**Background**

Small video shops and hobby pilots film indoors and close to people. They need a two-inch ducted quadcopter that can touch a wall or a person's side without a propeller touching them. It is sold from a catalogue, ready to bind to the pilot's 2.4 GHz radio. The buyer adds the camera, video unit, video antenna and battery.

**Goals**

- Carry the pack and video system, 110 g together.
- Total thrust of at least three times the take-off weight.
- At least 3.5 minutes of mixed flying on a 650 mAh pack, using 80% of its charge.
- No propeller within reach of a flat surface laid against any side.
- Survive a bump into a wall at 2 m/s.
- Camera tilt from level to 30 degrees up.
- Propellers changed with one key, without opening the frame.

**Constraints**

- About 2,000 a year, at a middle price.
- At most 150 x 150 mm in plan, to fit the carrying case.
- At most 100 g without pack and video system.
- Pack: four lithium cells in series, 14.8 V nominal and 16.8 V full, about 60 x 28 mm in plan, with an XT30 plug.
- Video unit: 32.5 x 30.5 x 14.5 mm, with M1.6 screws on a 25.5 mm square. Its card slot and USB socket must stay open.
- Camera: 20 mm wide, 19.5 mm tall and 14 mm deep, with corners of 2 mm radius, held by M2 side screws 2 mm from its back and 5.5 mm above its underside.
- Video antenna: stem of 3.5 to 4 mm.
- Used indoors and outdoors in dry weather.
- The maker is a small precision turning and moulding shop. It has no carbon-fibre laminate and cannot print elastomers.

## Design

**How hard each rotor must pull**

At the mass limit the craft takes off at 100 + 110 = 210 g, or 2.06 N. Three times that, over four rotors, is 1.55 N each. The flying time sets the mean power: 80% of 0.65 Ah x 14.8 V is 7.7 Wh, and 3.5 minutes allows 132 W, or 9 A. An XT30 plug carries 15 A steadily, so the mean load suits it. Full throttle is the harder case.

**Where the rotors, pack and video unit go**

The first choice is which side of the plate the rotors go. Upright motors would put the guard rings above the plate, where the pack lies. With motors 67 mm apart and lips 61.6 mm across, the gap between neighbouring rings is 5.4 mm, so a 60 mm pack cannot lie between them and would have to ride above. I hang the motors under the arms instead. The pack lies flat on top, and the arms stand in the slower intake air instead of the wash.

The video unit goes underneath, in the middle. Set square to the craft, its corners would reach about 21.5 mm from the centre even with a 2 mm radius, while the ring walls come in to 19.8 mm. Turned 45 degrees, its flats face the rings and a 33 x 31 mm bay fits. Slung under the flight board, the bay hangs below the guard's feet, so the craft stands on four screw heads. The feet, 7 mm off the floor, catch it only when it rocks.

The case would allow the rings to stand further apart, but 67 mm already leaves room for the unit, so I keep the plate short.

**The plate and its posts**

Carbon laminate would be my first choice for the plate, but the maker has none. I use phenolic laminate, 2 mm thick, routed in one piece. Each arm splits into two legs that total at least 9 mm of width. At full thrust the inner section sees 1.9 N x 26.5 mm = 50 N mm on a modulus of 9 x 2² / 6 = 6 mm³, about 8 MPa, where such laminate bears about 100 in bending. Flight is easy on it. A hard crash is not, and these arms will break well before carbon ones would.

Four aluminium standoffs at 25.5 mm from the centre hold the plate 11 mm above the guard, and a fifth, shorter one stands at the tail. An M2 screw at 0.1 N m clamps with about 250 N. The standoff's 5.5 mm foot spreads that to 13 MPa on the guard; its 3.5 mm shank alone would press with over 40 MPa.

**A guard with nothing across the air**

The guard is one polycarbonate moulding. Four separate rings would each need spokes or brackets. Joined by decks and curved webs, they hold one another and no spoke crosses a duct. At 2,000 a year a mould pays for itself. It asks for draft, 1 degree on the ring bores, and thin even walls, here 1.1 mm on the rings. The bore starts at 53 mm and flares at the top to lead the air in. A 51 mm propeller has 1 mm of clearance at the tip.

The small holders differ too much from one another to earn moulds. Camera cage, antenna socket and receiver-antenna holder are sintered in PA12, which is tough in every direction. It does not stretch like an elastomer, so every grip is either an open loop or a pair of slit jaws. The video cradle is printed in ASA, which bears the unit's heat, and its flaring walls need no support. Flanged aluminium spacers carry the clamp of the long screws through it.

**Motors at 62,000 rpm**

Direct drive has the fewest parts. A 1205 stator wound for 5,500 rpm/V gives 1.74 mN m per ampere. On 14.8 V, with 0.49 ohm in winding and bridge, I estimate 7.3 A at full throttle: (14.8 - 3.6) x 5,500 is about 62,000 rpm. Thrust should be 1.9 N for about 12 mN m, inside the 14 mN m that 8 A gives. But the estimated 7.3 A is within a tenth of that peak, so it has to be measured on the thrust stand. A 4,500 rpm/V winding needs more turns of thinner wire, so about 0.7 ohm. It would settle near 53,000 rpm and, by the square of speed, 1.4 N: short of the need.

A hover takes 0.47 N a rotor, so half the speed and about 2 A in the winding, against 4.5 A rated. Full throttle is for bursts only. On a fresh 16.8 V pack the same sum gives nearly 9 A before the pack sags, so the firmware has to cap the throttle at 88% there, to give the winding 14.8 V again. That cap isn't in the model yet.

I buy the wound stators, magnets, bearings, shims and clips and turn the rest, because the thrust runs the other way from an upright motor. It pushes the shaft into the base, so a collar on the shaft carries it to the lower bearing. The E-clip holds only the hanging rotor. Two 2 x 4 x 2 mm bearings sit 7.7 mm apart between centres. The yoke is free-cutting steel, pressed on an aluminium cap with twelve toothed magnet seats.

At 62,000 rpm, or 6,490 rad/s, balance grade G6.3 lets a bell's centre of mass stand only 0.001 mm off its axis. Pressing and gluing can't hold that. So I add a small-rotor balancing machine to the motor bench: each bell goes on it once its glue has cured, and gets epoxy putty inside the cap's rim. The dab differs from bell to bell, so the model doesn't have it.

The propellers are moulded polycarbonate, two of each hand, with five blades. The maker's moulding wants about 1 mm of wall, so the blades are thicker than I would like; I expect that to cost about a tenth of the thrust.

**Wires that must not shake the gyro**

One board carries the flight processor and four speed controllers. It hangs under the plate on four silicone grommets. The capacitor and receiver ride on it, and each phase wire makes a slack loop before its pad, so only the battery leads bridge the grommets with any stiffness. Phase wires run under the arms in clear sleeves. Battery leads of 16 AWG rise through the slot in the rear left arm. The receiver's spare coax winds round the tail standoff.

**Going together and coming apart**

Pad, board screws, strap and finished motors go on the plate first. The board follows with its leads already soldered, and the phase wires are soldered from below while the underside is open. Guard, cradle and standoffs are built as a second unit and offered up from below. Cage and antenna socket close the top, the warning labels go on the cage's sides, and the propellers go on last. Screws have nylon patches, since liquid locker would craze the guard.

**Against the brief**

- Plan: met, 128.6 mm wide and 132.3 mm long, from the front lips to the antenna loops.
- Mass: not shown. 82 g is an estimate, to be weighed. The pieces as drawn may add up to over 90 g, and the flight board is drawn without its components. If the full sum passes 100 g, guard, cradle or yokes must get lighter; at the 100 g limit the thrust ratio would still be 3.7.
- Payload and thrust: 4 x 1.9 N against 1.88 N at 192 g is a ratio of 4. To be tested on a thrust stand.
- Flying time: 7.7 Wh at an estimated mean of 110 W is 4.2 minutes. To be tested.
- Propellers screened from the side: met. The ring walls stand round the blades on every side, even above the notches. The ducts stay open above and below, so fingers can still enter there. So a yellow label on each side of the camera cage, 12 x 8 mm, says "Fingers out of ducts" in letters 2 mm high, and the manual says to keep them out while the pack is plugged in. The labels are drawn without their print.
- Wall bump: 0.38 J at 192 g, to be tested on guard and arms.
- Camera tilt: to be tested with a camera. Its width fits, with 0.2 mm a side, and there is room at level and at 35 degrees. Near 20 degrees the camera's lower rear edge comes lowest. It swings at 5.85 mm from the pivot, and to pass a flat floor 5.7 mm below it would take up all the play in the screw holes. So the floor is hollowed there to 6.1 mm from the pivot, which leaves 0.25 mm and makes its rear end up to 0.4 mm thinner.
- Video unit: the fit is met, with 0.25 mm a side. Windows open all four flats from 4 mm above its underside; access to card slot and USB socket is to be tested with a unit in place.
- Pack: met. It lies across the craft on a 3 mm pad, 1 mm above the screw heads under it.
- Video antenna: met for size, with flats 3.3 mm apart in a 4.2 mm bore. The grip is to be tested.
- Propeller change: met, two M2 screws from below with a 1.5 mm hex key.
- Supply: at full throttle the rotors draw about 29 A and the whole craft about 30 A, which is all that the plug bears for a minute. With no margin left, the firmware must also limit the total current; how far is still to be set. There is no fuse or switch; pulling the plug isolates the craft.
- Dry use: dry weather asks for no seals, but the windings are open to grit. The motors need a trial over dusty ground, and the manual must ask for a clean take-off spot.
- Price: not costed; parts, moulds and hours have to be added up before release.

design.py (build123d, millimetres) builds the pieces and their assembly, and ends with product, the parts list, where each made piece names the folder of its shop programs. Its other words: bodies: what moves as one, the first standing still; joins: how the copies of a body hold; joints: a tree, each at 0 in the pose drawn; cables: drawn only; order: each copy with the way it comes from, and how far; show: about six seconds of the product at work; in_place: wound, tied or threaded where it sits; yearly: how many are made in a year; spec: the ratings, loads, sizes and flows of such a product; drives: what moves each axis; tools: tool points with their payload; balances: it walks, flies, swims or balances; tolerances: datums, sizes and fits that matter, by piece. Part 1 of 2:

FILE: design.py
"""Two-inch ducted pusher quadcopter, as sold: without the buyer's video unit, camera and battery.

The nose points to -y and the craft's left side to +x. Frame pieces are drawn about the craft's datum,
motor pieces about their own axis at their height in the craft.
"""

from functools import cache
from math import comb, cos, exp, pi, radians, sin, sqrt, tan

from build123d import *


# ---------------------------------------------------------------- layout
MOTOR_XY = 33.5  # 95 across the diagonal
POST_R = 25.5  # four standoffs on the craft's axes
TAIL_Y = 48
CAGE_SCREW_X, CAGE_SCREW_Y = 9.7, -57.5
M2, M2_CLEAR, M2_PITCH, M2_HEAD_D, M2_HEAD_H = 2, 2.2, 0.4, 3.8, 2
PRINT_CLEAR = 2.3  # for M2 in printed pieces
NUT_AF, NUT_H, LOCK_NUT_H = 4, 1.6, 2.2  # ISO 4032 and ISO 10511 M2
MOTORS = {"front left": (1, -1), "rear left": (1, 1), "rear right": (-1, 1), "front right": (-1, -1)}
MOTOR_AT = [(sx * MOTOR_XY, sy * MOTOR_XY) for sx, sy in MOTORS.values()]
POSTS = [(POST_R, 0), (-POST_R, 0), (0, -POST_R), (0, POST_R)]
CAGE_SCREWS = [(CAGE_SCREW_X, CAGE_SCREW_Y), (-CAGE_SCREW_X, CAGE_SCREW_Y)]
DIAGONAL = MOTOR_XY * sqrt(2)

# ---------------------------------------------------------------- guard
FOOT_Z, RING_Z, GUARD_TOP = 7, 13, 21
BORE_R, RING_WALL, LIP_R, FLARE_R = 26.5, 1.1, 30.8, 3.9
DRAFT = 1
FOOT_W, FOOT_ROOT_W, FOOT_CORNER_R, FOOT_ROOT_R = 8.6, 11.6, 2, 3
NOTCH_W, NOTCH_H = 11, 2
WEB_X, WEB_R, WEB_T, WEB_Z, WEB_HALF_ANGLE = 50.4, 31, 1.3, 16, 30
BOSS_D = 5.8
DECK_T, DECK_FROM, DECK_TO, DECK_W = 1.2, 22.6, 28.8, 17
BRIDGE_Z, BRIDGE_FRONT, BRIDGE_BACK, BRIDGE_W, BRIDGE_LIP, BRIDGE_RIB = 15, -60, -54.3, 52, 0.3, 2

# ---------------------------------------------------------------- standoffs and main plate
STANDOFF_D, STANDOFF_L, EDGE_BREAK = 3.5, 11, 0.2
FLANGE_D, FLANGE_T = 5.5, 0.6  # the foot of a standoff spreads 0.1 N m of an M2 screw to 13 MPa on the guard
TAIL_STANDOFF_L = 8.6  # its foot is sunk in the antenna holder and clamps it
CAGE_STANDOFF_AF, CAGE_STANDOFF_L, CAGE_NECK_D, CAGE_NECK_L = 3.5, 9, 2.9, 2  # a hexagon keyed in the bridge; its necks reach both screw heads, so no plastic is clamped
CAGE_KEY_Z, CAGE_KEY_PLAY, CAGE_KEY_BORE = BRIDGE_Z + CAGE_NECK_L, 0.1, 4.3
SPACER_D, SPACER_BORE = 3, 2.2  # flanged sleeves carry the clamp of the long screws through the cradle
PLATE_Z, PLATE_T = GUARD_TOP + STANDOFF_L, 2
PLATE_TOP = PLATE_Z + PLATE_T
MOTOR_PCD, RELIEF_D, LOBE_R, PAD_WAIST_R, BLEND_R = 9, 4.4, 2.4, 4.9, 1.6
EAR_R, NOSE_R, CENTRE_HOLE_D = 2.5, 2.9, 11
PLATE_HALF = [(0, -26.2, 0), (3.5, -26.2, 0), (29, -35.8, 0), (33.5, -33.5, 0), (32.5, -28.6, 0), (15.2, -12, 6), (21.8, -2.5, 5), (POST_R, -EAR_R, 0),
              (POST_R, EAR_R, 0), (21.8, 2.5, 5), (15.2, 12, 6), (32.5, 28.6, 0), (33.5, 33.5, 0), (28.6, 35.8, 0), (7, 30, 4), (0, 30, 0)]
FRONT_SLOT = [(10.8, -20.2, 3.6), (22.6, -27.9, 0.8)]  # centres and radii of its ends
REAR_SLOT = [(11.3, 18.2, 1.7), (24.7, 30, 0.8), (10.3, 24.2, 2)]
STRAP_SLOT_X, STRAP_SLOT_Y, STRAP_SLOT_L, STRAP_SLOT_W = 14.5, 15, 12.6, 1.8
TIE_HOLE_R, TIE_HOLE_D = (10.6, 13.3), 2
BOARD_PITCH = 25.5  # whoop board pattern, turned 45 degrees
BOARD_SCREW_R = BOARD_PITCH / sqrt(2)
BOARD_SCREWS = [(BOARD_SCREW_R, 0), (-BOARD_SCREW_R, 0), (0, -BOARD_SCREW_R), (0, BOARD_SCREW_R)]

# ---------------------------------------------------------------- battery pad and strap
PAD_W, PAD_L, PAD_T, PAD_CORNER_AT, PAD_NOTCH_W, PAD_NOTCH_R, PAD_EDGE_R = 27.8, 28.2, 3, 16.2, 4.2, 11, 0.8  # the pad stands 1 above the screw heads
STRAP_W, STRAP_T, PILE_W = 10, 1.4, 9
BUCKLE_Y, BUCKLE_Z, BUCKLE_W, BUCKLE_H, BUCKLE_WIRE = -18.8, 52.5, 14.4, 7, 1.4
STRAP_UNDER_Z = PLATE_Z - 0.8
STRAP_ARCH = [(STRAP_SLOT_Y, 39), (13.9, 47), (10, 54.2), (3, 59), (-4, 60.4), (-11, 58.6)]
STRAP_FLAP = [(-14, 61.9), (-7, 63.9), (0, 63.3), (6, 60.8), (13, 55.8), (19.3, 50.2)]
STRAP_TAB_END, STITCH_PITCH, STITCH_L, STITCH_W, STITCH_IN = 36.6, 3, 2, 0.4, 1.5

# ---------------------------------------------------------------- camera cage
CAGE_W, CAGE_BORE_W = 23.8, 20.4  # takes a 20 mm camera
CAGE_FOOT_T, CAGE_TILT, CAGE_EDGE_R = 3, 25, 0.5
CAGE_OUTER_R = 7
CAGE_ROOF = [(CAGE_W / 2, 23.6, 4), (9.5, 27.2, 2)]  # shoulder and eaves, square to the tilted axis
CAGE_CEILING = [(CAGE_BORE_W / 2, 25.2, 3.4)]
CAGE_SIDE = [(-55.5, GUARD_TOP, 0), (-55.5, 24, 0), (-53.4, 25.5, 1.5), (-56.2, 31, 0.8), (-50.8, 33.4, 3), (-45.2, 44.2, 2.5), (-47.4, 48, 0.8), (-45.8, 49.7, 1),
             (-32, 49.7, 0), (-29, 37.5, 2), (-39.3, 26.6, 4), (-42.5, GUARD_TOP, 0)]
CAGE_BACK_Y, CAGE_BACK_Z, CAGE_LUG_T, CAGE_LUG_W = -32, 36.4, 2, 5.6
CAGE_EAR = [(37.5, 3.6, 11.6, -35, -29.1), (45, 2.7, 10.1, -36.6, -29.9), (50.8, 5.2, 6.8, -33.1, -31.7)]  # z, x from and to, y from and to
CAGE_POCKET = [(3.6, 40.3, 0.6), (7.6, 37.4, 0.6), (8.4, 42.6, 0.6), (5.2, 43.2, 0.6)]
CAGE_PIVOT_Y, CAGE_PIVOT_Z = -41, 29.7
CAMERA_R, CAMERA_TOP, CAMERA_BACK, CAMERA_REACH, CAMERA_TILT = 2, 14.6, 2.4, 18.6, 35  # the room that a body of 20 x 19.5 x 14 sweeps about the pivot, from level to full tilt
CAGE_EAR_HOLLOW, CAGE_EAR_HOLLOW_Y = [(4.6, 45.4, 0.3), (8.6, 45.4, 0.3), (6.1, 50, 0.3)], -32.6
CAGE_DENT_X, CAGE_DENT_Y, CAGE_DENT_D, CAGE_DENT_H, CAGE_FOOT_HOLLOW = 2.5, -52.6, 3.8, 0.4, 1.8
HEEL_R, HEEL_W, HEEL_CHAMFER = 6.1, 20.2, 1.2  # the camera's lower rear edge swings at 5.85 from the pivot, deeper than the floor
LABEL_W, LABEL_H, LABEL_T, LABEL_R, LABEL_Y, LABEL_Z = 12, 8, 0.2, 1, -39.9, 37.6  # on the cage's flat sides, above the pivot screws

# ---------------------------------------------------------------- antenna socket, antenna holder, video cradle
SOCKET_T, SOCKET_EYE_D, SOCKET_EYE_H = 2.6, 5.6, 4.2
SOCKET_Y, SOCKET_LEAN, SOCKET_L, SOCKET_D, SOCKET_NECK_D, SOCKET_NECK_L = 35, 27, 13.5, 7.3, 6.5, 2.6
SOCKET_BORE, SOCKET_GRIP_D, SOCKET_GRIP_L, SOCKET_LEAD = 4.2, 3.3, 1.5, 0.9  # a flat in each jaw of the neck grips a video antenna's stem of 3.5 to 4
SOCKET_SEAT, SOCKET_COAX_D = 2.5, 3  # the stem stands on a shoulder, and its coax plug passes through
SOCKET_SLIT_W, SOCKET_SLIT_FROM = 0.8, 4  # nylon springs only as two jaws
SOCKET_SHOULDER, SOCKET_STRUT_W, SOCKET_RIB_W = (6, 30.3), 1.8, 4.4
SOCKET_RAMP = [(36, 27.9, 38.5, 6.4), (38.4, 30.8, 39.5, 5.8), (42.6, 36.2, 41.5, 4.6)]  # z, y from and to, width
HOLDER_T, HOLDER_EYE_D, HOLDER_ARM_W, HOLDER_SKIRT_Z, HOLDER_ELBOW_Y = STANDOFF_L - TAIL_STANDOFF_L + FLANGE_T, 7.4, 2.6, 19.4, 61
LOOP_X, LOOP_W, LOOP_D, LOOP_BORE = 14.4, 3.2, 8, 4.45  # 0.15 closer than the antenna, which they grip
LOOP_MOUTH = 4.2  # the antenna snaps in from below
ANTENNA_Y, ANTENNA_Z, ANTENNA_L, ANTENNA_D, ANTENNA_TIP_D, ANTENNA_TIP_L = 64, 17.5, 57, 4.6, 3.3, 9.5
ANTENNA_BLOCK, ANTENNA_HUB_D, ANTENNA_STUB_D, ANTENNA_STUB_L, ANTENNA_RISE = 5.6, 5.2, 3.2, 9.5, 35
ANTENNA_PIN_D, ANTENNA_PIN_AT = 0.8, 1.6
ANTENNA_WEB = [(0, 24, 3.6), (2.6, 17, 3.2), (5, 8, 3), (8, 3.4, 2.8)]  # along the stub, length, thickness
CRADLE_Z, CRADLE_WALL, CRADLE_POST_D = M2_HEAD_H, 1.4, 5.2
CRADLE_ROWS = [(CRADLE_Z, 31.3, 28.4, 2.4), (4, 29.4, 28.5, 3.2), (9, 27.6, 28.5, 3.2), (RING_Z, 26.8, 29.6, 1)]  # z, radius about a motor, reach, corner
BAY_L, BAY_W, BAY_R, BAY_FLOOR = 33, 31, 2, 1.6  # for a video unit of 32.5 x 30.5 x 14.5
BAY_VENT_D, BAY_SCREW_D, BAY_WINDOW_Z = 28, 2, 7.6  # its M1.6 screws stand on a 25.5 square

# ---------------------------------------------------------------- 1205 motor and propeller
BASE_T, BASE_R, BASE_LUG_W, BASE_LUG_CHAMFER, BASE_HUB_R, BASE_ROOT_R = 2.2, 6.4, 3.8, 0.9, 4.2, 1.1
BASE_Z = PLATE_Z - BASE_T
STATOR_D, STATOR_H, STATOR_TOP, SLOTS = 12, 5, 27.7, 9
STATOR_Z = STATOR_TOP - STATOR_H
STATOR_HUB_D, TOOTH_W, SHOE_T, SLOT_OPENING = 6.8, 1.1, 0.45, 0.9
COIL_FROM, COIL_BAND, COIL_BUILD = 3.5, 0.6, (0.55, 0.75, 0.85)
TUBE_D, TUBE_SHOULDER_D, TUBE_BORE, TUBE_Z, GLUE_GAP = 5.2, 6.4, 3.4, 22.2, 0.05
BEARING_BORE, BEARING_D, BEARING_W, BEARING_RACE_D, BEARING_PRESS = 2, 4, 2, 2.9, 0.01  # 672ZZ
BALL_D, BEARING_PLAY = 0.6, 0.06  # the row of balls is drawn as a bead on the inner ring
SEAT_R = (BEARING_D - BEARING_PRESS) / 2
SEAT_LEAD = 0.1
TOP_BEARING_Z = PLATE_Z - SEAT_LEAD - BEARING_W  # the clip slides on over the base's face, and turns in the plate's relief hole
SHIM_D, SHIM_T = 2.8, 0.2  # collar, groove and shim leave 0.1 of end play
CLIP_D, CLIP_T, CLIP_MOUTH, GROOVE_D, GROOVE_W = 3, 0.3, 1, 1.2, 0.4  # DIN 6799 1.2; the groove is as wide as the narrowest blade
GROOVE_Z = TOP_BEARING_Z + BEARING_W + SHIM_T
YOKE_D, YOKE_Z, YOKE_H, YOKE_NOTCHES, YOKE_NOTCH_W, YOKE_NOTCH_H = 16.2, 19.7, 8.4, 5, 5.6, 0.7
YOKE_BORE, YOKE_SEAT_D, YOKE_STOP = 14.8, 15, 0.06
POLES, MAGNET_ARC, AIR_GAP = 12, 20, 0.2  # a magnet spans two cogging periods, and the yoke carries its flux unsaturated
CAP_Z, CAP_TOP, CAP_HUB_D, CAP_PRESS, CAP_LEAD = 19.1, 21.1, 8.4, 0.02, 0.3
CAP_WELL_D, COMB_H, COMB_PLAY = 13, 0.8, 0.5  # the magnets stand on the cap's rim between twelve teeth, with so many degrees of play
CAP_WINDOW_R, CAP_WINDOW_W, CAP_WINDOW_ARC = 5.3, 2, 32
SHAFT_Z, SHAFT_TOP, SHAFT_PRESS, SPIGOT_D = 15.6, 33.1, 0.015, 1.5  # T-mount: 1.5 shaft, two M2 screws 5 apart
COLLAR_D, JOURNAL_D = 2.8, BEARING_BORE - 0.01  # the collar stops the press and bears on the lower inner ring; the journal slides in both rings
PROP_SCREW_X, SHAFT_CHAMFER = 2.5, 0.15
PROP_D, BLADES, HUB_D, HUB_H, HUB_DRAFT, HUB_BORE, HUB_SCREW_D = 51, 5, 9.2, 4, 0.6, 1.52, 2.1
PROP_Z = CAP_Z - HUB_H
BLADE_FROM, BLADE_TO, BLADE_SECTIONS = 3.7, 25.8, 18
BLADE_WIDTH, BLADE_SWEEP = (4.4, 5, 6.6, 7.4, 7, 4), (0, 0.2, 0.6, 0.8, 0.3, -1)  # Bezier curves, from root to tip
BLADE_THICK, BLADE_KNEE = (2, 1.3, 1.1, 1.05, 1.05, 1.05), (1.6, 1.1, 1, 1, 1, 1)  # at the crest, and where nose and tail begin; PC fills no wall under 1
BLADE_NOSE, BLADE_CREST, BLADE_BEVEL, BLADE_TAIL = 1, 0.4, 1, 0.2  # an elliptic nose, the crest's share of the chord, and the bevel down to a thin tail
ROOT_FLARE, ROOT_FLARE_L = (0.6, 0, 0.4, 0.3), 1.2  # what the root gains in width, sweep, crest and knee as it blends into the hub
BLADE_PITCH, BLADE_CAMBER = 30, 0.03  # the pitch holds full throttle under the motor's peak current
BLADE_EASE = 9.5  # within this radius the twist eases off, so that the root stays on the hub
BLADE_Z, BLADE_START = PROP_Z + HUB_H / 2, 18  # no blade stands straight over a screw hole
PROP_PHASE = (8, 30, 52, 20)

# ---------------------------------------------------------------- electrics
BOARD_W, BOARD_T, BOARD_Z, BOARD_CORNER_R, BOARD_HOLE_D = 33, 1.2, 26.6, 3.75, 3  # outline
BOARD_TOP, BOARD_TURN = BOARD_Z + BOARD_T, 45  # the board's +x runs along the rear left arm
EAR_FROM, EAR_TO, EAR_END = -1.3, 10.8, 18  # an ear toward each motor carries its three bridges
TAB_FROM, TAB_TO, TAB_END, TAB_R = 1.6, 11, 20, 0.6  # battery tab
USB_AT, USB_TURN, USB_MOUTH, USB_TAB_W = (9.6, 22.2), -25, 3.675, 11.2  # a straight plug passes between the tail and the rear right motor
USB_LEG_PITCH, USB_LEG_W, USB_LEGS = 8.64, 0.6, [(-3.105, 1.7), (1.075, 1.4)]  # USB-C socket USB4105: y and length of its legs' slots
USB_PEG_PITCH, USB_PEG_Y, USB_PEG_D = 5.78, -2.605, 0.65
BATTERY_PADS, BATTERY_HOLE_D = [(17.7, 8.4), (17.7, 4)], 2.1  # plus, minus
CAPACITOR_PAD_Y, CAPACITOR_HOLE_D = 22.8, 0.8
CAN_END_D, CAN_END_DEPTH, VENT_W = 4.8, 0.15, 0.25  # the sleeve leaves the can's end bare, with its scored vent
PHASE_PAD_R, PHASE_PADS, PHASE_HOLE_D = 16.6, (0.9, 4.8, 8.7), 1.1
RADIO_PAD_Y, RADIO_PADS = 12.2, (4.2, 5.8, 7.4, 9)
GROMMET_D, GROMMET_H, GROMMET_BORE = 4.4, 6, 2.1  # height and bore
GROMMET_Z = PLATE_Z - NUT_H - GROMMET_H
CAPACITOR_D, CAPACITOR_L, CAPACITOR_AT, LEG_D, LEG_PITCH = 6.3, 11, (6.2, 24.5), 0.5, 2.5
CAPACITOR_Z, TONGUE_W = BOARD_TOP + LEG_D / 2, 5  # the can sits against the end of a tongue of the board, on short legs, and floats with it clear of the plate
RECEIVER_W, RECEIVER_H, RECEIVER_AT = 10, 2.2, (-0.9, -0.9)  # on the board, over the USB socket; it floats with the board, clear of the rear board nut
TAPE_W, TAPE_T = 4, 1.2  # foam tape between the socket's legs lifts it over their ends
SLEEVE_FROM, SLEEVE_ASIDE, SLEEVE_L, SLEEVE_W, SLEEVE_H, SLEEVE_WALL = 22.4, 1.1, 10, 4.6, 2.6, 0.3
PHASE_D, PHASE_PITCH, LEAD_D, SIGNAL_D, COAX_D, COAX_COIL_R = 1, 1.15, 2.8, 0.7, 1.1, 3.9
PHASE_DROP_R, PHASE_LOOPS = 19.4, [(1, -0.6, 23.1), (2, 3.2, 23.4), (0, 6.3, 21.8)]  # each wire's pad, where it passes the board's edge, and the bottom of its slack loop
PLUG_AT, PLUG_HEADING, PLUG_RISE = (33.6, 37, 46.2), 22, 27
PLUG_W, PLUG_T, PLUG_L, PLUG_GRIP_L, PLUG_WALL, PIN_PITCH, PIN_D, CUP_D, CUP_L = 10.2, 5.2, 12.4, 3.4, 0.5, 5, 2, 2.8, 3  # XT30U, pins
SHRINK_D, SHRINK_L = 3.7, 12.5

ON_FLOOR = (Align.CENTER, Align.CENTER, Align.MIN)
SLOPE = tan(radians(DRAFT))


def level(z):
    return Plane.XY.offset(z)


def outline(corners):
    """A polygon from (x, y, corner radius)."""
    with BuildSketch() as sketch:
        area = sum(a[0] * b[1] - b[0] * a[1] for a, b in zip(corners, corners[1:] + corners[:1]))
        Polygon(*[c[:2] for c in (corners if area > 0 else corners[::-1])], align=None)
        for x, y, radius in corners:
            if radius:
                fillet(sketch.vertices().sort_by_distance((x, y, 0))[0], radius)
    return sketch.sketch


def both_sides(half):
    return half + [(-x, y, r) for x, y, r in reversed(half) if x]


def belt(circles):
    """What a taut line round the circles (x, y, radius) encloses; they are listed anticlockwise."""
    touches = []
    for (ax, ay, ar), (bx, by, br) in zip(circles, circles[1:] + circles[:1]):
        way = Vector(bx - ax, by - ay)
        lean = (ar - br) / way.length
        out = way.normalized() * lean + Vector(way.Y, -way.X).normalized() * sqrt(1 - lean**2)
        touches.append((Vector(ax, ay) + out * ar, Vector(bx, by) + out * br))
    with BuildSketch() as sketch:
        with BuildLine():
            for (a, b), (c, _) in zip(touches, touches[1:] + touches[:1]):
                Line(a, b)
                TangentArc(b, c, tangent=b - a)
        make_face()
    return sketch.sketch


def turned(profile):
    """A solid of revolution about z from (radius, z)."""
    with BuildPart() as part:
        with BuildSketch(Plane.XZ):
            Polygon(*profile, align=None)
        revolve(axis=Axis.Z)
    return part.part


def tube(bore, outside, z0, z1, chamfer_by=0.0):
    r, big, c = bore / 2, outside / 2, chamfer_by
    return turned([(r, z0), (big - c, z0), (big, z0 + c), (big, z1 - c), (big - c, z1), (r, z1)] if c else [(r, z0), (big, z0), (big, z1), (r, z1)])


# ================================================================ frame
def bore_radius(z):
    return BORE_R + (z - RING_Z) * SLOPE


@cache
def duct_air(bottom=FOOT_Z - 1, top=GUARD_TOP + 2):
    """The flared passage through one ring."""
    throat_z = GUARD_TOP - FLARE_R
    mouth_r = bore_radius(throat_z) + FLARE_R
    with BuildPart() as air:
        with BuildSketch(Plane.XZ):
            with BuildLine():
                Polyline((mouth_r, GUARD_TOP), (mouth_r - 1, top), (0, top), (0, bottom), (bore_radius(bottom), bottom), (bore_radius(throat_z), throat_z))
                TangentArc((bore_radius(throat_z), throat_z), (mouth_r, GUARD_TOP), tangent=(SLOPE, 1))
            make_face()
        revolve(axis=Axis.Z)
    return air.part


UNDER_FOOT = both_sides([(FOOT_W / 2, FOOT_Z, FOOT_CORNER_R), (FOOT_ROOT_W / 2, RING_Z, FOOT_ROOT_R), (LIP_R, RING_Z, 0), (LIP_R, 0, 0)])
NOTCH = both_sides([(NOTCH_W / 2 + 0.2, RING_Z - 1, 0), (NOTCH_W / 2, RING_Z + NOTCH_H, 0.5)])


def ring_blank():
    """One ring before its passage is cut, with the foot toward +x and the notch toward -x."""
    throat_z, lip_z = GUARD_TOP - FLARE_R, GUARD_TOP - RING_WALL
    throat = (bore_radius(throat_z) + RING_WALL, throat_z)
    with BuildPart() as ring:
        with BuildSketch(Plane.XZ):
            with BuildLine():
                Polyline((LIP_R - 0.3, lip_z), (LIP_R, lip_z + 0.3), (LIP_R, GUARD_TOP), (0, GUARD_TOP), (0, FOOT_Z), (bore_radius(FOOT_Z) + RING_WALL, FOOT_Z), throat)
                TangentArc(throat, (LIP_R - 0.3, lip_z), tangent=(SLOPE, 1))
            make_face()
        revolve(axis=Axis.Z)
        with BuildSketch(Plane.YZ):
            add(outline(UNDER_FOOT))
        extrude(amount=LIP_R, mode=Mode.SUBTRACT)
        Box(LIP_R, 2 * LIP_R, RING_Z, align=(Align.MAX, Align.CENTER, Align.MIN), mode=Mode.SUBTRACT)
        with BuildSketch(Plane.YZ):
            add(outline(NOTCH))
        extrude(amount=-LIP_R, mode=Mode.SUBTRACT)
    return ring.part


def guard_boss(bottom):
    return turned([(0, bottom), (BOSS_D / 2 - (GUARD_TOP - bottom) * SLOPE, bottom), (BOSS_D / 2, GUARD_TOP), (0, GUARD_TOP)])


def guard_web():
    """The hollow-curved wall that ties two rings together, across +x."""
    lean = (GUARD_TOP - WEB_Z) * SLOPE
    with BuildPart() as web:
        with BuildSketch(Plane.XZ):
            Polygon((WEB_R + lean, WEB_Z), (WEB_R + WEB_T - lean, WEB_Z), (WEB_R + WEB_T, GUARD_TOP), (WEB_R, GUARD_TOP), align=None)
        revolve(axis=Axis.Z, revolution_arc=2 * WEB_HALF_ANGLE)
    return Pos(WEB_X + WEB_R, 0) * Rot(Z=180 - WEB_HALF_ANGLE) * web.part


@cache
def make_guard():
    with BuildPart() as guard:
        with PolarLocations(DIAGONAL, 4, start_angle=45):
            add(ring_blank())
        with PolarLocations(0, 3, angular_range=270):  # both sides and the tail
            add(guard_web())
        with BuildSketch(level(GUARD_TOP)):  # decks between the rings, and the front bridge
            with PolarLocations((DECK_FROM + DECK_TO) / 2, 4):
                Rectangle(DECK_TO - DECK_FROM, DECK_W)
            with Locations((0, (BRIDGE_FRONT + BRIDGE_BACK) / 2)):
                Rectangle(BRIDGE_W, BRIDGE_BACK - BRIDGE_FRONT)
        extrude(amount=-DECK_T, taper=DRAFT)
        with BuildSketch(level(GUARD_TOP)):
            with PolarLocations(DECK_TO - WEB_T / 2 - 0.1, 4):
                Rectangle(WEB_T, DECK_W)
        extrude(amount=RING_Z - GUARD_TOP, taper=0.6)
        with BuildSketch(level(GUARD_TOP)):
            with Locations((0, BRIDGE_FRONT + BRIDGE_LIP + WEB_T / 2)):
                Rectangle(BRIDGE_W, WEB_T)
            with Locations((0, CAGE_SCREW_Y + 0.5)):
                Rectangle(BRIDGE_RIB, 4)
        extrude(amount=BRIDGE_Z - GUARD_TOP, taper=DRAFT)
        with Locations(*POSTS):
            add(guard_boss(RING_Z))
        with Locations(*CAGE_SCREWS, (0, TAIL_Y)):
            add(guard_boss(BRIDGE_Z))
        with Locations(*MOTOR_AT):
            add(duct_air(), mode=Mode.SUBTRACT)
        with BuildSketch(level(CAGE_KEY_Z)):  # pockets that key the cage standoffs
            with Locations(*CAGE_SCREWS):
                RegularPolygon((CAGE_STANDOFF_AF + CAGE_KEY_PLAY) / 2, 6, major_radius=False)
        extrude(amount=GUARD_TOP - CAGE_KEY_Z, taper=-0.6, mode=Mode.SUBTRACT)
        with Locations(*[(x, y, CAGE_KEY_Z) for x, y in CAGE_SCREWS]):
            Hole((CAGE_NECK_D + CAGE_KEY_PLAY) / 2, CAGE_NECK_L)
        with BuildSketch(level(GUARD_TOP)):
            with Locations(*POSTS, (0, TAIL_Y)):
                Circle(M2_CLEAR / 2)
        extrude(amount=RING_Z - GUARD_TOP, taper=-0.6, mode=Mode.SUBTRACT)
    return guard.part


@cache
def plate_outline():
    with BuildSketch() as sketch:
        add(outline(both_sides(PLATE_HALF)))
        with Locations(*MOTOR_AT):
            Circle(PAD_WAIST_R)
            with PolarLocations(MOTOR_PCD / 2, 4):
                Circle(LOBE_R)
        with Locations(*POSTS[:2]):
            Circle(EAR_R)
        with Locations(POSTS[2]):
            Circle(NOSE_R)
        offset(amount=BLEND_R)  # blends every inside corner
        offset(amount=-BLEND_R)
    return sketch.sketch


@cache
def plate_windows():
    with BuildSketch() as sketch:
        add([belt(FRONT_SLOT), belt(REAR_SLOT)])
        mirror(about=Plane.YZ)
        with GridLocations(2 * STRAP_SLOT_X, 0, 2, 1):
            SlotOverall(STRAP_SLOT_L, STRAP_SLOT_W, rotation=90)
        with GridLocations(0, 2 * STRAP_SLOT_Y, 1, 2):
            SlotOverall(STRAP_SLOT_L, STRAP_SLOT_W)
        Circle(CENTRE_HOLE_D / 2)
        with Locations(*MOTOR_AT):
            Circle(RELIEF_D / 2)
    return sketch.sketch


def around(radius, count, start=0, centre=(0, 0)):
    return [(centre[0] + radius * cos(radians(start + 360 * k / count)), centre[1] + radius * sin(radians(start + 360 * k / count))) for k in range(count)]


MOTOR_SCREWS = [p for at in MOTOR_AT for p in around(MOTOR_PCD / 2, 4, centre=at)]
TIE_HOLES = [p for r in TIE_HOLE_R for p in around(r, 4, 45)]


@cache
def make_main_plate():
    with BuildPart() as plate:
        with BuildSketch():
            add(plate_outline())
            add(plate_windows(), mode=Mode.SUBTRACT)
        extrude(amount=PLATE_T)
        with Locations(*MOTOR_SCREWS, *POSTS, *BOARD_SCREWS):
            Hole(M2_CLEAR / 2)
        with Locations(*TIE_HOLES):
            Hole(TIE_HOLE_D / 2)
    return plate.part


def flanged(bore, shank, length):
    """The outside of a sleeve with a flange at z = 0, from the bore round to the bore."""
    return [(bore / 2, 0), (FLANGE_D / 2, 0), (FLANGE_D / 2, FLANGE_T), (shank / 2, FLANGE_T), (shank / 2, length - EDGE_BREAK), (shank / 2 - EDGE_BREAK, length), (bore / 2, length)]


def make_standoff():
    return turned(flanged(M2, STANDOFF_D, STANDOFF_L))


def make_tail_standoff():
    return turned(flanged(M2, STANDOFF_D, TAIL_STANDOFF_L))


def make_cradle_spacer():
    return turned(flanged(SPACER_BORE, SPACER_D, RING_Z - CRADLE_Z))


def make_cage_standoff():
    with BuildPart() as standoff:
        with BuildSketch(level(CAGE_NECK_L)):
            RegularPolygon(CAGE_STANDOFF_AF / 2, 6, major_radius=False)
        extrude(amount=CAGE_STANDOFF_L - 2 * CAGE_NECK_L)
        Cylinder(CAGE_NECK_D / 2, CAGE_STANDOFF_L, align=ON_FLOOR)
        Hole(M2 / 2)
    return standoff.part


def cage_section(roof, floor_z, corner_r):
    """The hoop's outside or inside: a level trough under a roof that rises toward the nose."""
    half = roof[0][0]
    with BuildPart() as section:
        with BuildSketch(Plane.XZ):
            add(outline(both_sides([(half, floor_z, corner_r), (half, 60, 0)])))
        extrude(amount=70)
        with BuildSketch(Plane.XZ.rotated((-CAGE_TILT, 0, 0))):
            add(outline(both_sides([(half, -20, 0), *roof])))
        extrude(amount=80, mode=Mode.INTERSECT)
    return section.part


def camera_room():
    """All that the camera sweeps: it lies in the trough when level, and under the ceiling at full tilt."""
    floor = GUARD_TOP + CAGE_FOOT_T - CAGE_PIVOT_Z
    pivot = Plane((0, CAGE_PIVOT_Y, CAGE_PIVOT_Z), x_dir=(1, 0, 0), z_dir=(0, -1, 0))
    with BuildPart() as room:
        with BuildSketch(pivot.rotated((-CAMERA_TILT, 0, 0)).offset(-CAMERA_BACK)):
            add(outline(both_sides([(CAGE_BORE_W / 2, -20, 0), (CAGE_BORE_W / 2, CAMERA_TOP, CAMERA_R)])))
        extrude(amount=30)
        with BuildSketch(pivot.offset(-20)):
            add(outline(both_sides([(CAGE_BORE_W / 2, floor, CAMERA_R), (CAGE_BORE_W / 2, 40, 0)])))
        extrude(amount=50, mode=Mode.INTERSECT)
        with Locations(pivot):
            Cylinder(CAMERA_REACH, CAGE_W, rotation=(0, 90, 0), mode=Mode.INTERSECT)
    return room.part


@cache
def make_camera_cage():
    floor_z = GUARD_TOP + CAGE_FOOT_T
    with BuildPart() as room:
        add(cage_section(CAGE_CEILING, floor_z, CAMERA_R))
        with Locations((0, CAGE_BACK_Y, CAGE_BACK_Z)):  # the back wall stays
            Box(CAGE_W, 20, 20, align=(Align.CENTER, Align.MIN, Align.MIN), mode=Mode.SUBTRACT)
    with BuildPart() as ear:
        for z, x0, x1, y0, y1 in CAGE_EAR:
            with BuildSketch(level(z)):
                add(outline([(x0, y0 * 0.3 + y1 * 0.7, 0.3), (x1 * 0.8 + x0 * 0.2, y0, 0.3), (x1, y0 * 0.4 + y1 * 0.6, 0.3), (x1 - 0.3, y1, 0.2), (x0 + 0.2, y1, 0.2)]))
        loft()
        with BuildSketch(Plane.XZ.offset(-CAGE_EAR_HOLLOW_Y)):  # each ear is hollow in front
            add(outline(CAGE_EAR_HOLLOW))
        extrude(amount=6, mode=Mode.SUBTRACT)
    with BuildPart() as cage:
        add(cage_section(CAGE_ROOF, GUARD_TOP, CAGE_OUTER_R))
        with BuildSketch(Plane.YZ):
            add(outline(CAGE_SIDE))
        extrude(amount=CAGE_W, both=True, mode=Mode.INTERSECT)
        fillet((cage.edges() - cage.edges().filter_by(Axis.X)).filter_by_position(Axis.Z, floor_z + 1.6, 60).filter_by_position(Axis.Y, -70, CAGE_PIVOT_Y - 3.5), CAGE_EDGE_R)  # front rim
        add([ear.part, ear.part.mirror(Plane.YZ)])
        add(room.part, mode=Mode.SUBTRACT)
        with BuildSketch(Plane.XZ.offset(-CAGE_BACK_Y)):  # hollows under the ears
            add(outline(CAGE_POCKET))
            mirror(about=Plane.YZ)
        extrude(amount=-0.8, mode=Mode.SUBTRACT)
        with BuildSketch(level(GUARD_TOP)):  # foot
            with Locations((0, CAGE_SCREW_Y)):
                SlotCenterToCenter(2 * CAGE_SCREW_X, BOSS_D)
            with Locations((0, CAGE_SCREW_Y + BOSS_D / 2)):
                Rectangle(2 * CAGE_SCREW_X - BOSS_D / 2, BOSS_D / 2)
            with Locations((0, CAGE_SCREW_Y - BOSS_D / 2 + CAGE_FOOT_HOLLOW - 20)):
                Circle(20, mode=Mode.SUBTRACT)
        extrude(amount=CAGE_FOOT_T)
        with BuildSketch(level(PLATE_TOP)):  # lug on the plate's nose, and its rib
            with Locations((0, (CAGE_BACK_Y - POST_R) / 2 + CAGE_LUG_W / 4)):
                SlotOverall(-POST_R - CAGE_BACK_Y + CAGE_LUG_W / 2, CAGE_LUG_W, rotation=90)
        extrude(amount=CAGE_LUG_T)
        with BuildSketch(Plane.YZ):
            Polygon((CAGE_BACK_Y + 0.4, PLATE_TOP + 1), (-POST_R - 2.4, PLATE_TOP + 1), (-POST_R - 2.8, 38), (CAGE_BACK_Y + 0.4, 44), align=None)
        extrude(amount=CAGE_LUG_W / 2 - 0.6, both=True)
        with Locations(*[(x, y, floor_z) for x, y in CAGE_SCREWS], (0, -POST_R, PLATE_TOP + CAGE_LUG_T)):
            Cylinder(PRINT_CLEAR / 2, CAGE_LUG_T, align=(Align.CENTER, Align.CENTER, Align.MAX), mode=Mode.SUBTRACT)
            Cylinder(M2_HEAD_D / 2 + 0.3, 10, align=ON_FLOOR, mode=Mode.SUBTRACT)
        with Locations(*[(x, y, GUARD_TOP) for x, y in CAGE_SCREWS]):
            Cylinder(CAGE_KEY_BORE / 2, CAGE_FOOT_T - CAGE_NECK_L, align=ON_FLOOR, mode=Mode.SUBTRACT)
            Cylinder(CAGE_NECK_D / 2 + CAGE_KEY_PLAY, CAGE_FOOT_T, align=ON_FLOOR, mode=Mode.SUBTRACT)
        add(camera_room(), mode=Mode.SUBTRACT)
        with Locations(Plane((0, CAGE_PIVOT_Y, CAGE_PIVOT_Z), z_dir=(1, 0, 0))):  # hollow in the floor for the camera's lower rear edge
            add(tube(0, 2 * HEEL_R, -HEEL_W / 2, HEEL_W / 2, HEEL_CHAMFER), mode=Mode.SUBTRACT)
        with Locations((CAGE_DENT_X, CAGE_DENT_Y, floor_z), (-CAGE_DENT_X, CAGE_DENT_Y, floor_z)):
            Cylinder(CAGE_DENT_D / 2, 2 * CAGE_DENT_H, mode=Mode.SUBTRACT)
        with BuildSketch(Plane.YZ):  # the camera's M2 pivot screws
            with Locations((CAGE_PIVOT_Y, CAGE_PIVOT_Z)):
                Circle(PRINT_CLEAR / 2)
        extrude(amount=CAGE_W, both=True, mode=Mode.SUBTRACT)
    return cage.part


def make_warning_label():
    with BuildPart() as label:
        with BuildSketch(Plane.YZ):
            RectangleRounded(LABEL_W, LABEL_H, LABEL_R)
        extrude(amount=LABEL_T)
    return label.part


def socket_bore():
    bore, grip, coax, land = SOCKET_BORE / 2, SOCKET_GRIP_D / 2, SOCKET_COAX_D / 2, SOCKET_L - SOCKET_LEAD
    return turned([(0, -SOCKET_L), (coax, -SOCKET_L), (coax, SOCKET_SEAT), (bore, SOCKET_SEAT), (bore, land - SOCKET_GRIP_L - SOCKET_LEAD), (grip, land - SOCKET_GRIP_L), (grip, land),
                   (bore, SOCKET_L), (bore, 2 * SOCKET_L), (0, 2 * SOCKET_L)])


@cache
def make_antenna_socket():
    stem = Plane((0, SOCKET_Y, PLATE_Z), x_dir=(1, 0, 0), z_dir=(0, sin(radians(SOCKET_LEAN)), cos(radians(SOCKET_LEAN))))
    (wide, back), top = SOCKET_SHOULDER, PLATE_TOP + SOCKET_T
    with BuildPart() as socket:
        with BuildSketch(level(PLATE_Z)):  # two struts that meet at the tail eye
            add(belt([(0, TAIL_Y, SOCKET_EYE_D / 2 - 0.1), (1 - wide, back + 1, 1), (wide - 1, back + 1, 1)]))
            add(belt([(0, TAIL_Y - 4, 1.2), (1 - wide + SOCKET_STRUT_W, back + 4, 0.4), (wide - 1 - SOCKET_STRUT_W, back + 4, 0.4)]), mode=Mode.SUBTRACT)
        extrude(amount=top - PLATE_Z)
        with BuildSketch(Plane.YZ):
            Polygon((back + 1, top), (TAIL_Y + 4, PLATE_TOP), (TAIL_Y + 4, top + 1), (back + 1, top + 1), align=None)
        extrude(amount=wide, both=True, mode=Mode.SUBTRACT)
        with BuildSketch(level(PLATE_TOP)):  # base on the plate
            add(belt([(0, POST_R, NOSE_R), (wide - 1.1, back - 0.4, 1), (wide - 1.4, back + 2, 1), (1.4 - wide, back + 2, 1), (1.1 - wide, back - 0.4, 1)]))
        extrude(amount=SOCKET_T)
        with Locations((0, TAIL_Y, PLATE_Z)):
            Cylinder(SOCKET_EYE_D / 2, SOCKET_EYE_H, align=ON_FLOOR)
        with Locations(stem):
            add(turned([(0, -3), (SOCKET_D / 2, -3), (SOCKET_D / 2, SOCKET_L - SOCKET_NECK_L), (SOCKET_NECK_D / 2, SOCKET_L - SOCKET_NECK_L + 0.6),
                        (SOCKET_NECK_D / 2 - 0.2, SOCKET_L), (0, SOCKET_L)]))
        for z, y0, y1, width in SOCKET_RAMP:  # ramp in front of the tube
            with BuildSketch(level(z)):
                with Locations((0, (y0 + y1) / 2)):
                    SlotOverall(y1 - y0, width, rotation=90)
        loft()
        with BuildSketch(Plane.YZ):  # rib from the tube down to the struts
            Polygon((SOCKET_Y, PLATE_TOP), (TAIL_Y - 2.4, PLATE_TOP), (TAIL_Y - 4.6, 40.2), (SOCKET_Y + 2, 38), align=None)
        extrude(amount=SOCKET_RIB_W / 2, both=True)
        with Locations((0, 0, PLATE_Z)):
            Box(20, 120, 10, align=(Align.CENTER, Align.CENTER, Align.MAX), mode=Mode.SUBTRACT)
        with Locations(stem):
            add(socket_bore(), mode=Mode.SUBTRACT)
        with BuildSketch(stem.offset(SOCKET_SEAT)):  # along the slit the bore keeps its full size, so that the stem meets only the two flats
            Circle(SOCKET_BORE / 2)
            Rectangle(SOCKET_GRIP_D, SOCKET_D, mode=Mode.INTERSECT)
        extrude(amount=SOCKET_L, mode=Mode.SUBTRACT)
        with BuildSketch(stem.offset(SOCKET_SLIT_FROM)):
            Rectangle(SOCKET_SLIT_W, 2 * SOCKET_D)
        extrude(amount=SOCKET_L, mode=Mode.SUBTRACT)
        with Locations((0, POST_R, top), (0, TAIL_Y, PLATE_Z + SOCKET_EYE_H)):
            Cylinder(PRINT_CLEAR / 2, 10, mode=Mode.SUBTRACT)
            Cylinder(M2_HEAD_D / 2 + 0.3, 10, align=ON_FLOOR, mode=Mode.SUBTRACT)
    return socket.part


@cache
def make_antenna_holder():
    top = GUARD_TOP + HOLDER_T
    with BuildPart() as holder:
        with BuildSketch(level(HOLDER_SKIRT_Z)):
            add(belt([(1.5, TAIL_Y + 2, HOLDER_ARM_W / 2), (LOOP_X, HOLDER_ELBOW_Y, HOLDER_ARM_W / 2)]))
        extrude(amount=top - HOLDER_SKIRT_Z)
        with BuildSketch(Plane.YZ.offset(LOOP_X)):
            add(belt([(ANTENNA_Y, ANTENNA_Z, LOOP_D / 2), (HOLDER_ELBOW_Y + 1.5, top - 1, 1), (HOLDER_ELBOW_Y - 0.8, top - 0.6, 0.6)]))
        extrude(amount=LOOP_W / 2, both=True)
        with BuildSketch(Plane.YZ.offset(LOOP_X)):
            with Locations((ANTENNA_Y, ANTENNA_Z)):
                Circle(LOOP_BORE / 2)
                add(outline(both_sides([(ANTENNA_D / 2 + 0.3, -LOOP_D / 2, 0), (LOOP_MOUTH / 2, -2, 0), (LOOP_MOUTH / 2, 0, 0)])))
        extrude(amount=LOOP_W, both=True, mode=Mode.SUBTRACT)
        with BuildSketch(level(GUARD_TOP)):  # the skirt clears the guard's lip and tail web
            with Locations(MOTOR_AT[1]):
                Circle(LIP_R + 0.3)
            Rectangle(2 * MOTOR_XY, 2 * (WEB_X + 2.6))
        extrude(amount=-LOOP_D, mode=Mode.SUBTRACT)
        mirror(about=Plane.YZ)
        with Locations((0, TAIL_Y, GUARD_TOP)):
            Cylinder(HOLDER_EYE_D / 2, HOLDER_T, align=ON_FLOOR)
            Hole(PRINT_CLEAR / 2)
        with Locations((0, TAIL_Y, top)):
            Hole(FLANGE_D / 2 + 0.1, FLANGE_T)
    return holder.part


def cradle_body(rows, wall=0.0):
    """A four-pointed star that fills the room between the rings."""
    with BuildPart() as body:
        for z, radius, reach, corner in rows:
            with BuildSketch(level(z)) as star:
                Rectangle(2 * (reach - wall), 2 * (reach - wall))
                with Locations(*MOTOR_AT):
                    Circle(radius + wall, mode=Mode.SUBTRACT)
                fillet(star.vertices(), max(corner - wall, 0.6))
        loft(ruled=True)
    return body.part


@cache
def make_video_cradle():
    with BuildPart() as cradle:
        add(cradle_body(CRADLE_ROWS))
        add(cradle_body(CRADLE_ROWS[1:], CRADLE_WALL), mode=Mode.SUBTRACT)
        with Locations(*[(x, y, CRADLE_Z) for x, y in POSTS]):
            Cylinder(CRADLE_POST_D / 2, RING_Z - CRADLE_Z, align=ON_FLOOR)
        with BuildSketch(level(CRADLE_Z + BAY_FLOOR)):
            RectangleRounded(BAY_L, BAY_W, BAY_R, rotation=BOARD_TURN)
        extrude(amount=RING_Z, mode=Mode.SUBTRACT)
        with BuildSketch(level(BAY_WINDOW_Z)):  # windows for card slot, USB and air
            with PolarLocations(BAY_L / 2, 4, start_angle=45):
                Rectangle(12, NOTCH_W)
        extrude(amount=RING_Z, mode=Mode.SUBTRACT)
        Hole(BAY_VENT_D / 2)
        with Locations(*BOARD_SCREWS):
            Hole(BAY_SCREW_D / 2)
        with Locations(*[(x, y, RING_Z) for x, y in POSTS]):
            CounterBoreHole(SPACER_D / 2 + 0.1, FLANGE_D / 2 + 0.1, FLANGE_T)
    return cradle.part


@cache
def pad_outline():
    with BuildSketch() as sketch:
        Rectangle(PAD_W, PAD_L)
        Rectangle(2 * PAD_CORNER_AT, 2 * PAD_CORNER_AT, rotation=45, mode=Mode.INTERSECT)
        with PolarLocations(PAD_NOTCH_R + 5, 4, start_angle=45):
            SlotCenterToCenter(10, PAD_NOTCH_W, mode=Mode.SUBTRACT)
        fillet([v for v in sketch.vertices() if Vector(v).length > PAD_CORNER_AT - 1], PAD_EDGE_R)
        Circle(CENTRE_HOLE_D / 2, mode=Mode.SUBTRACT)
    return sketch.sketch


def make_battery_pad():
    with BuildPart() as pad:
        extrude(pad_outline(), amount=PAD_T)
    return pad.part

def make_strap():
    """The band is sewn round the buckle's lower bar, runs under the plate and doubles back round the upper bar."""
    fold = BUCKLE_WIRE / 2 + STRAP_T / 2 + 0.02
    low, high, slot, bend = Vector(BUCKLE_Y, BUCKLE_Z - BUCKLE_H / 2), Vector(BUCKLE_Y, BUCKLE_Z + BUCKLE_H / 2), STRAP_SLOT_Y, 1
    back = Vector(1, 0).rotate(Axis.Z, 35)
    over = back.rotate(Axis.Z, 90) * fold
    with BuildLine() as path:
        tab = Line((BUCKLE_Y - fold, STRAP_TAB_END), low - (fold, 0))
        ThreePointArc(low - (fold, 0), low + (0, fold), low + (fold, 0))
        Spline(low + (fold, 0), (BUCKLE_Y + fold + 0.1, 42), (-slot, 35.6), tangents=[(0, -1), (0, -1)])
        FilletPolyline((-slot, 35.6), (-slot, STRAP_UNDER_Z), (slot, STRAP_UNDER_Z), STRAP_ARCH[0], radius=bend)
        arch = Spline(*STRAP_ARCH, high - over, tangents=[(0, 1), -back])
        ThreePointArc(high - over, high - back * fold, high + over)
        flap = Spline(high + over, *STRAP_FLAP, tangents=[back, (1, -1)])
    edges = path.wire().order_edges()
    with BuildPart() as strap:
        for edge in edges:
            with BuildSketch(Plane.YZ):
                trace(edge, line_width=STRAP_T)
            extrude(amount=STRAP_W / 2, both=True)
        with BuildSketch(Plane.YZ):  # hook and loop pile between arch and flap, and the sewn layer behind the tab
            Polygon(*[arch @ (k / 20) for k in range(9, 19)], *[flap @ (k / 20) for k in range(2, 15)], align=None)
            Polygon((BUCKLE_Y - fold, STRAP_TAB_END + 1), (BUCKLE_Y + fold + 0.6, STRAP_TAB_END + 1.6), (BUCKLE_Y + fold, low.Y - 1.6), (BUCKLE_Y - fold, low.Y - 1.6), align=None)
        extrude(amount=PILE_W / 2, both=True)
        stitches = []
        for run, side in ((flap, 1), (arch, 1), (tab, 1)):
            count = int(run.length / STITCH_PITCH)
            for k in range(count):
                at, way = run @ ((k + 0.5) / count), run % ((k + 0.5) / count)
                face = Plane((0, at.X, at.Y), x_dir=(0, way.X, way.Y), z_dir=(0, -way.Y * side, way.X * side)).offset(STRAP_T / 2)
                stitches += [face.location * Pos(0, s * (STRAP_W / 2 - STITCH_IN)) for s in (1, -1)]
        with Locations(*stitches):
            Box(STITCH_L, STITCH_W, 0.5, mode=Mode.SUBTRACT)
        with BuildSketch(Plane((0, BUCKLE_Y - fold - STRAP_T / 2, 42), x_dir=(1, 0, 0), z_dir=(0, -1, 0))):  # box stitch
            with GridLocations(0, 6, 1, 2):
                Rectangle(5.6, STITCH_W)
            for angle in (45, -45):
                Rectangle(7, STITCH_W, rotation=angle)
        extrude(amount=-0.25, mode=Mode.SUBTRACT)
    return strap.part


def make_buckle():
    with BuildPart() as buckle:
        with BuildLine(Plane.XZ) as ring:
            FilletPolyline(*[(sx * BUCKLE_W / 2, sz * BUCKLE_H / 2) for sx, sz in ((1, -1), (1, 1), (-1, 1), (-1, -1))], radius=2.2, close=True)
        with BuildSketch(Plane(ring.wire() @ 0, z_dir=ring.wire() % 0)):
            Circle(BUCKLE_WIRE / 2)
        sweep(path=ring.wire())
    return buckle.part


# ================================================================ motor
@cache
def base_outline():
    with BuildSketch() as sketch:
        for angle in (0, 90):
            Rectangle(2 * BASE_R, BASE_LUG_W, rotation=angle)
        chamfer([v for v in sketch.vertices() if Vector(v).length > BASE_R], BASE_LUG_CHAMFER)
        Circle(BASE_HUB_R)
        fillet([v for v in sketch.vertices() if abs(Vector(v).length - BASE_HUB_R) < 0.01], BASE_ROOT_R)
    return sketch.sketch


BASE_TUBE = [(TUBE_D / 2 - EDGE_BREAK, TUBE_Z), (TUBE_D / 2, TUBE_Z + EDGE_BREAK), (TUBE_D / 2, STATOR_TOP), (TUBE_SHOULDER_D / 2, STATOR_TOP), (TUBE_SHOULDER_D / 2, BASE_Z)]
BASE_LOWER_SEAT = [(SEAT_R + SEAT_LEAD, TUBE_Z), (SEAT_R, TUBE_Z + SEAT_LEAD), (SEAT_R, TUBE_Z + BEARING_W), (TUBE_BORE / 2, TUBE_Z + BEARING_W)]
BASE_UPPER_SEAT = [(SEAT_R + SEAT_LEAD, PLATE_Z), (SEAT_R, PLATE_Z - SEAT_LEAD), (SEAT_R, TOP_BEARING_Z), (TUBE_BORE / 2, TOP_BEARING_Z)]


@cache
def make_motor_base():
    with BuildPart() as base:
        with BuildSketch(level(BASE_Z)):
            add(base_outline())
        extrude(amount=BASE_T)
        add(turned([(0, TUBE_Z), *BASE_TUBE, (0, BASE_Z)]))
        add(turned([(0, TUBE_Z), *BASE_LOWER_SEAT, *BASE_UPPER_SEAT[::-1], (0, PLATE_Z)]), mode=Mode.SUBTRACT)
        with Locations((0, 0, PLATE_Z)):
            with PolarLocations(MOTOR_PCD / 2, 4):
                Hole(M2 / 2, BASE_T)
    return base.part


def make_stator_core():
    with BuildPart() as core:
        with BuildSketch(level(STATOR_Z)):
            Circle(STATOR_D / 2)
            Circle(STATOR_D / 2 - SHOE_T, mode=Mode.SUBTRACT)
            with PolarLocations(STATOR_D / 2, SLOTS, start_angle=180 / SLOTS):
                Rectangle(2, SLOT_OPENING, mode=Mode.SUBTRACT)
            with PolarLocations(STATOR_D / 4, SLOTS):
                Rectangle(STATOR_D / 2 - SHOE_T, TOOTH_W)
            Circle(STATOR_HUB_D / 2)
            Circle((TUBE_D + GLUE_GAP) / 2, mode=Mode.SUBTRACT)
        extrude(amount=STATOR_H)
    return core.part


def make_winding():
    """Nine coils of enamelled wire, and the links between them."""
    with BuildPart() as coil:
        for k, build in enumerate(COIL_BUILD):
            with BuildSketch(Plane.YZ.offset(COIL_FROM + k * COIL_BAND)):
                with Locations((0, STATOR_Z + STATOR_H / 2)):
                    RectangleRounded(TOOTH_W + 2 * build, STATOR_H + 1 + 1.4 * build, build + 0.4)
                    Rectangle(TOOTH_W, STATOR_H, mode=Mode.SUBTRACT)
            extrude(amount=COIL_BAND)
    with BuildPart() as winding:
        with PolarLocations(0, SLOTS):
            add(coil.part)
        add(tube(2 * COIL_FROM - 0.2, 2 * COIL_FROM + 0.6, STATOR_TOP + 0.1, STATOR_TOP + 0.5))
    return winding.part


YOKE_INSIDE = [(YOKE_SEAT_D / 2 + 0.1, YOKE_Z), (YOKE_SEAT_D / 2, YOKE_Z + CAP_LEAD), (YOKE_SEAT_D / 2, STATOR_Z - CAP_LEAD), (YOKE_BORE / 2, STATOR_Z - YOKE_STOP),
               (YOKE_BORE / 2, YOKE_Z + YOKE_H)]  # it stops on the cone of the cap's rim
YOKE_OUTSIDE = [(YOKE_D / 2, YOKE_Z), (YOKE_D / 2, YOKE_Z + YOKE_H - EDGE_BREAK), (YOKE_D / 2 - EDGE_BREAK, YOKE_Z + YOKE_H)]


def make_yoke():
    with BuildPart() as yoke:
        add(turned(YOKE_OUTSIDE + YOKE_INSIDE[::-1]))
        with Locations((0, 0, YOKE_Z)):
            with PolarLocations(YOKE_D / 2, YOKE_NOTCHES):
                Box(4, YOKE_NOTCH_W, 2 * YOKE_NOTCH_H, mode=Mode.SUBTRACT)
    return yoke.part


def make_magnet():
    with BuildPart() as magnet:
        with BuildSketch(Plane.XZ.rotated((0, 0, -MAGNET_ARC / 2))):
            inner, outer = STATOR_D / 2 + AIR_GAP, (YOKE_BORE - GLUE_GAP) / 2
            Polygon((inner, STATOR_Z), (outer, STATOR_Z), (outer, STATOR_TOP), (inner, STATOR_TOP), align=None)
        revolve(axis=Axis.Z, revolution_arc=MAGNET_ARC)
    return magnet.part


CAP_RIM_R, COMB_R, COMB_TOP = (YOKE_SEAT_D + CAP_PRESS) / 2, (YOKE_BORE - GLUE_GAP) / 2, STATOR_Z + COMB_H
CAP_RIM = [(COMB_R, COMB_TOP), (COMB_R, STATOR_Z), (CAP_RIM_R, STATOR_Z - CAP_LEAD), (CAP_RIM_R, YOKE_Z)]
CAP_WELL = [(CAP_WELL_D / 2, COMB_TOP), (CAP_WELL_D / 2, CAP_TOP), (BEARING_BORE / 2 + EDGE_BREAK, CAP_TOP), (BEARING_BORE / 2, CAP_TOP - EDGE_BREAK)]
CAP_OUTER_FACE = [(CAP_HUB_D / 2, CAP_Z), (CAP_HUB_D / 2 + YOKE_Z - CAP_Z, YOKE_Z)]
PROP_SCREWS = [(PROP_SCREW_X, 0), (-PROP_SCREW_X, 0)]


def cap_window():
    with BuildSketch() as window:
        SlotArc(Edge.make_circle(CAP_WINDOW_R, start_angle=-CAP_WINDOW_ARC / 2, end_angle=CAP_WINDOW_ARC / 2), CAP_WINDOW_W)
    return window.sketch


def make_bell_cap():
    with BuildPart() as cap:
        add(turned([(BEARING_BORE / 2, CAP_Z), *CAP_OUTER_FACE, *CAP_RIM[::-1], *CAP_WELL]))
        half = tan(radians((MAGNET_ARC + COMB_PLAY) / 2))
        with BuildSketch(level(STATOR_Z)):  # a seat for each magnet
            with PolarLocations(0, POLES):
                Polygon(*[(r, side * r * half) for r, side in ((CAP_WINDOW_R, -1), (YOKE_D / 2, -1), (YOKE_D / 2, 1), (CAP_WINDOW_R, 1))], align=None)
        extrude(amount=COMB_H, mode=Mode.SUBTRACT)
        with BuildSketch(level(CAP_Z)):
            with PolarLocations(0, YOKE_NOTCHES):
                add(cap_window())
            with Locations(*PROP_SCREWS):
                Circle(M2 / 2)
        extrude(amount=CAP_TOP - CAP_Z, mode=Mode.SUBTRACT)
    return cap.part


SEAT_D = BEARING_BORE + SHAFT_PRESS
SHAFT_SEAT = [(SEAT_D / 2 - 0.1, CAP_Z), (SEAT_D / 2, CAP_Z + CAP_LEAD), (SEAT_D / 2, CAP_TOP)]


def make_shaft():
    journal, spigot, c = JOURNAL_D / 2, SPIGOT_D / 2, SHAFT_CHAMFER
    return turned([(0, SHAFT_Z), (spigot - c, SHAFT_Z), (spigot, SHAFT_Z + c), (spigot, CAP_Z), *SHAFT_SEAT, (COLLAR_D / 2, CAP_TOP), (COLLAR_D / 2, TUBE_Z), (journal, TUBE_Z), (journal, GROOVE_Z),
                   (GROOVE_D / 2, GROOVE_Z), (GROOVE_D / 2, GROOVE_Z + GROOVE_W), (journal, GROOVE_Z + GROOVE_W), (journal, SHAFT_TOP - c), (journal - c, SHAFT_TOP), (0, SHAFT_TOP)])


def make_outer_ring():
    with BuildPart() as ring:
        add(tube(BEARING_RACE_D + BEARING_PLAY, BEARING_D, 0, BEARING_W, 0.08))
        with Locations((0, 0, BEARING_W / 2)):
            Torus(BEARING_RACE_D / 2, (BALL_D + BEARING_PLAY) / 2, mode=Mode.SUBTRACT)
    return ring.part


def make_inner_ring():
    with BuildPart() as ring:
        add(tube(BEARING_BORE, BEARING_RACE_D, 0, BEARING_W))
        with Locations((0, 0, BEARING_W / 2)):
            Torus(BEARING_RACE_D / 2, BALL_D / 2)
    return ring.part


def make_shim():
    return tube(BEARING_BORE + 0.05, SHIM_D, 0, SHIM_T)


def make_clip():
    with BuildPart() as clip:
        with BuildSketch():
            Circle(CLIP_D / 2)
            Circle(GROOVE_D / 2, mode=Mode.SUBTRACT)
            Polygon((0, -CLIP_MOUTH / 2), (GROOVE_D / 2, -CLIP_MOUTH / 2), (CLIP_D / 2, -0.7), (CLIP_D / 2, 0.7), (GROOVE_D / 2, CLIP_MOUTH / 2), (0, CLIP_MOUTH / 2), align=None, mode=Mode.SUBTRACT)
        extrude(amount=CLIP_T)
    return clip.part


def blade_row(share):
    """Radius, width, sweep, and thickness at crest and knee of the blade, so far from root to tip."""
    out = (BLADE_TO - BLADE_FROM) * share
    bezier = lambda values: sum(comb(len(values) - 1, k) * share**k * (1 - share) ** (len(values) - 1 - k) * value for k, value in enumerate(values))
    return BLADE_FROM + out, *[bezier(values) + gain * exp(-out / ROOT_FLARE_L) for values, gain in zip((BLADE_WIDTH, BLADE_SWEEP, BLADE_THICK, BLADE_KNEE), ROOT_FLARE)]


BLADE_ROWS = [blade_row(k / (BLADE_SECTIONS - 1)) for k in range(BLADE_SECTIONS)]


def camber_point(row, share):
    """A point of a blade's camber line as (y, z), so far along the chord from the nose."""
    radius, width, sweep_by, *_ = row
    rise = width * BLADE_PITCH / (2 * pi * (radius**4 + BLADE_EASE**4) ** 0.25)
    return Vector(sweep_by + width * (0.5 - share), BLADE_Z + rise * (0.5 - share) + 4 * BLADE_CAMBER * width * share * (1 - share))


def blade_section(row):
    """An aerofoil with a round nose and a bevelled tail. Its thickness is laid off along the mould's pull."""
    _, width, _, thick, knee = row
    stretch = (camber_point(row, 0) - camber_point(row, 1)).length / width
    stations = [(BLADE_NOSE / width, knee), (BLADE_CREST, thick), (1 - BLADE_BEVEL / width, knee), (1, BLADE_TAIL)]
    upper, lower = ([camber_point(row, share) + Vector(0, side * stretch * t / 2) for share, t in stations] for side in (1, -1))
    with BuildSketch() as section:
        with BuildLine():
            for side, points in ((1, upper), (-1, lower)):
                back, nose = Spline(points[:3]), camber_point(row, 0)
                Bezier(nose, nose + Vector(0, side * knee * 0.3), points[0] - (back % 0) * BLADE_NOSE / 2, points[0])
                Line(points[2:])
            Line(lower[-1], upper[-1])
        make_face()
    return section.sketch


@cache
def make_propeller_ccw():
    """Turns anticlockwise seen from above, and blows downward."""
    with BuildPart() as blade:
        for row in BLADE_ROWS:
            with BuildSketch(Plane.YZ.offset(row[0])):
                add(blade_section(row))
        loft()
        Cylinder(PROP_D / 2, 2 * CAP_Z, mode=Mode.INTERSECT)
    with BuildPart() as propeller:
        with Locations((0, 0, PROP_Z)):
            Cone(HUB_D / 2, HUB_D / 2 - HUB_H * tan(radians(HUB_DRAFT)), HUB_H, rotation=(0, 0, BLADE_START + 180 / BLADES), align=ON_FLOOR)
        with PolarLocations(0, BLADES, start_angle=BLADE_START):
            add(blade.part)
        Hole(HUB_BORE / 2)
        with Locations(*PROP_SCREWS):
            Hole(HUB_SCREW_D / 2)
    return propeller.part


def make_propeller_cw():
    with BuildPart() as propeller:
        add(make_propeller_ccw())
        mirror(about=Plane.XZ, mode=Mode.REPLACE)
    return propeller.part
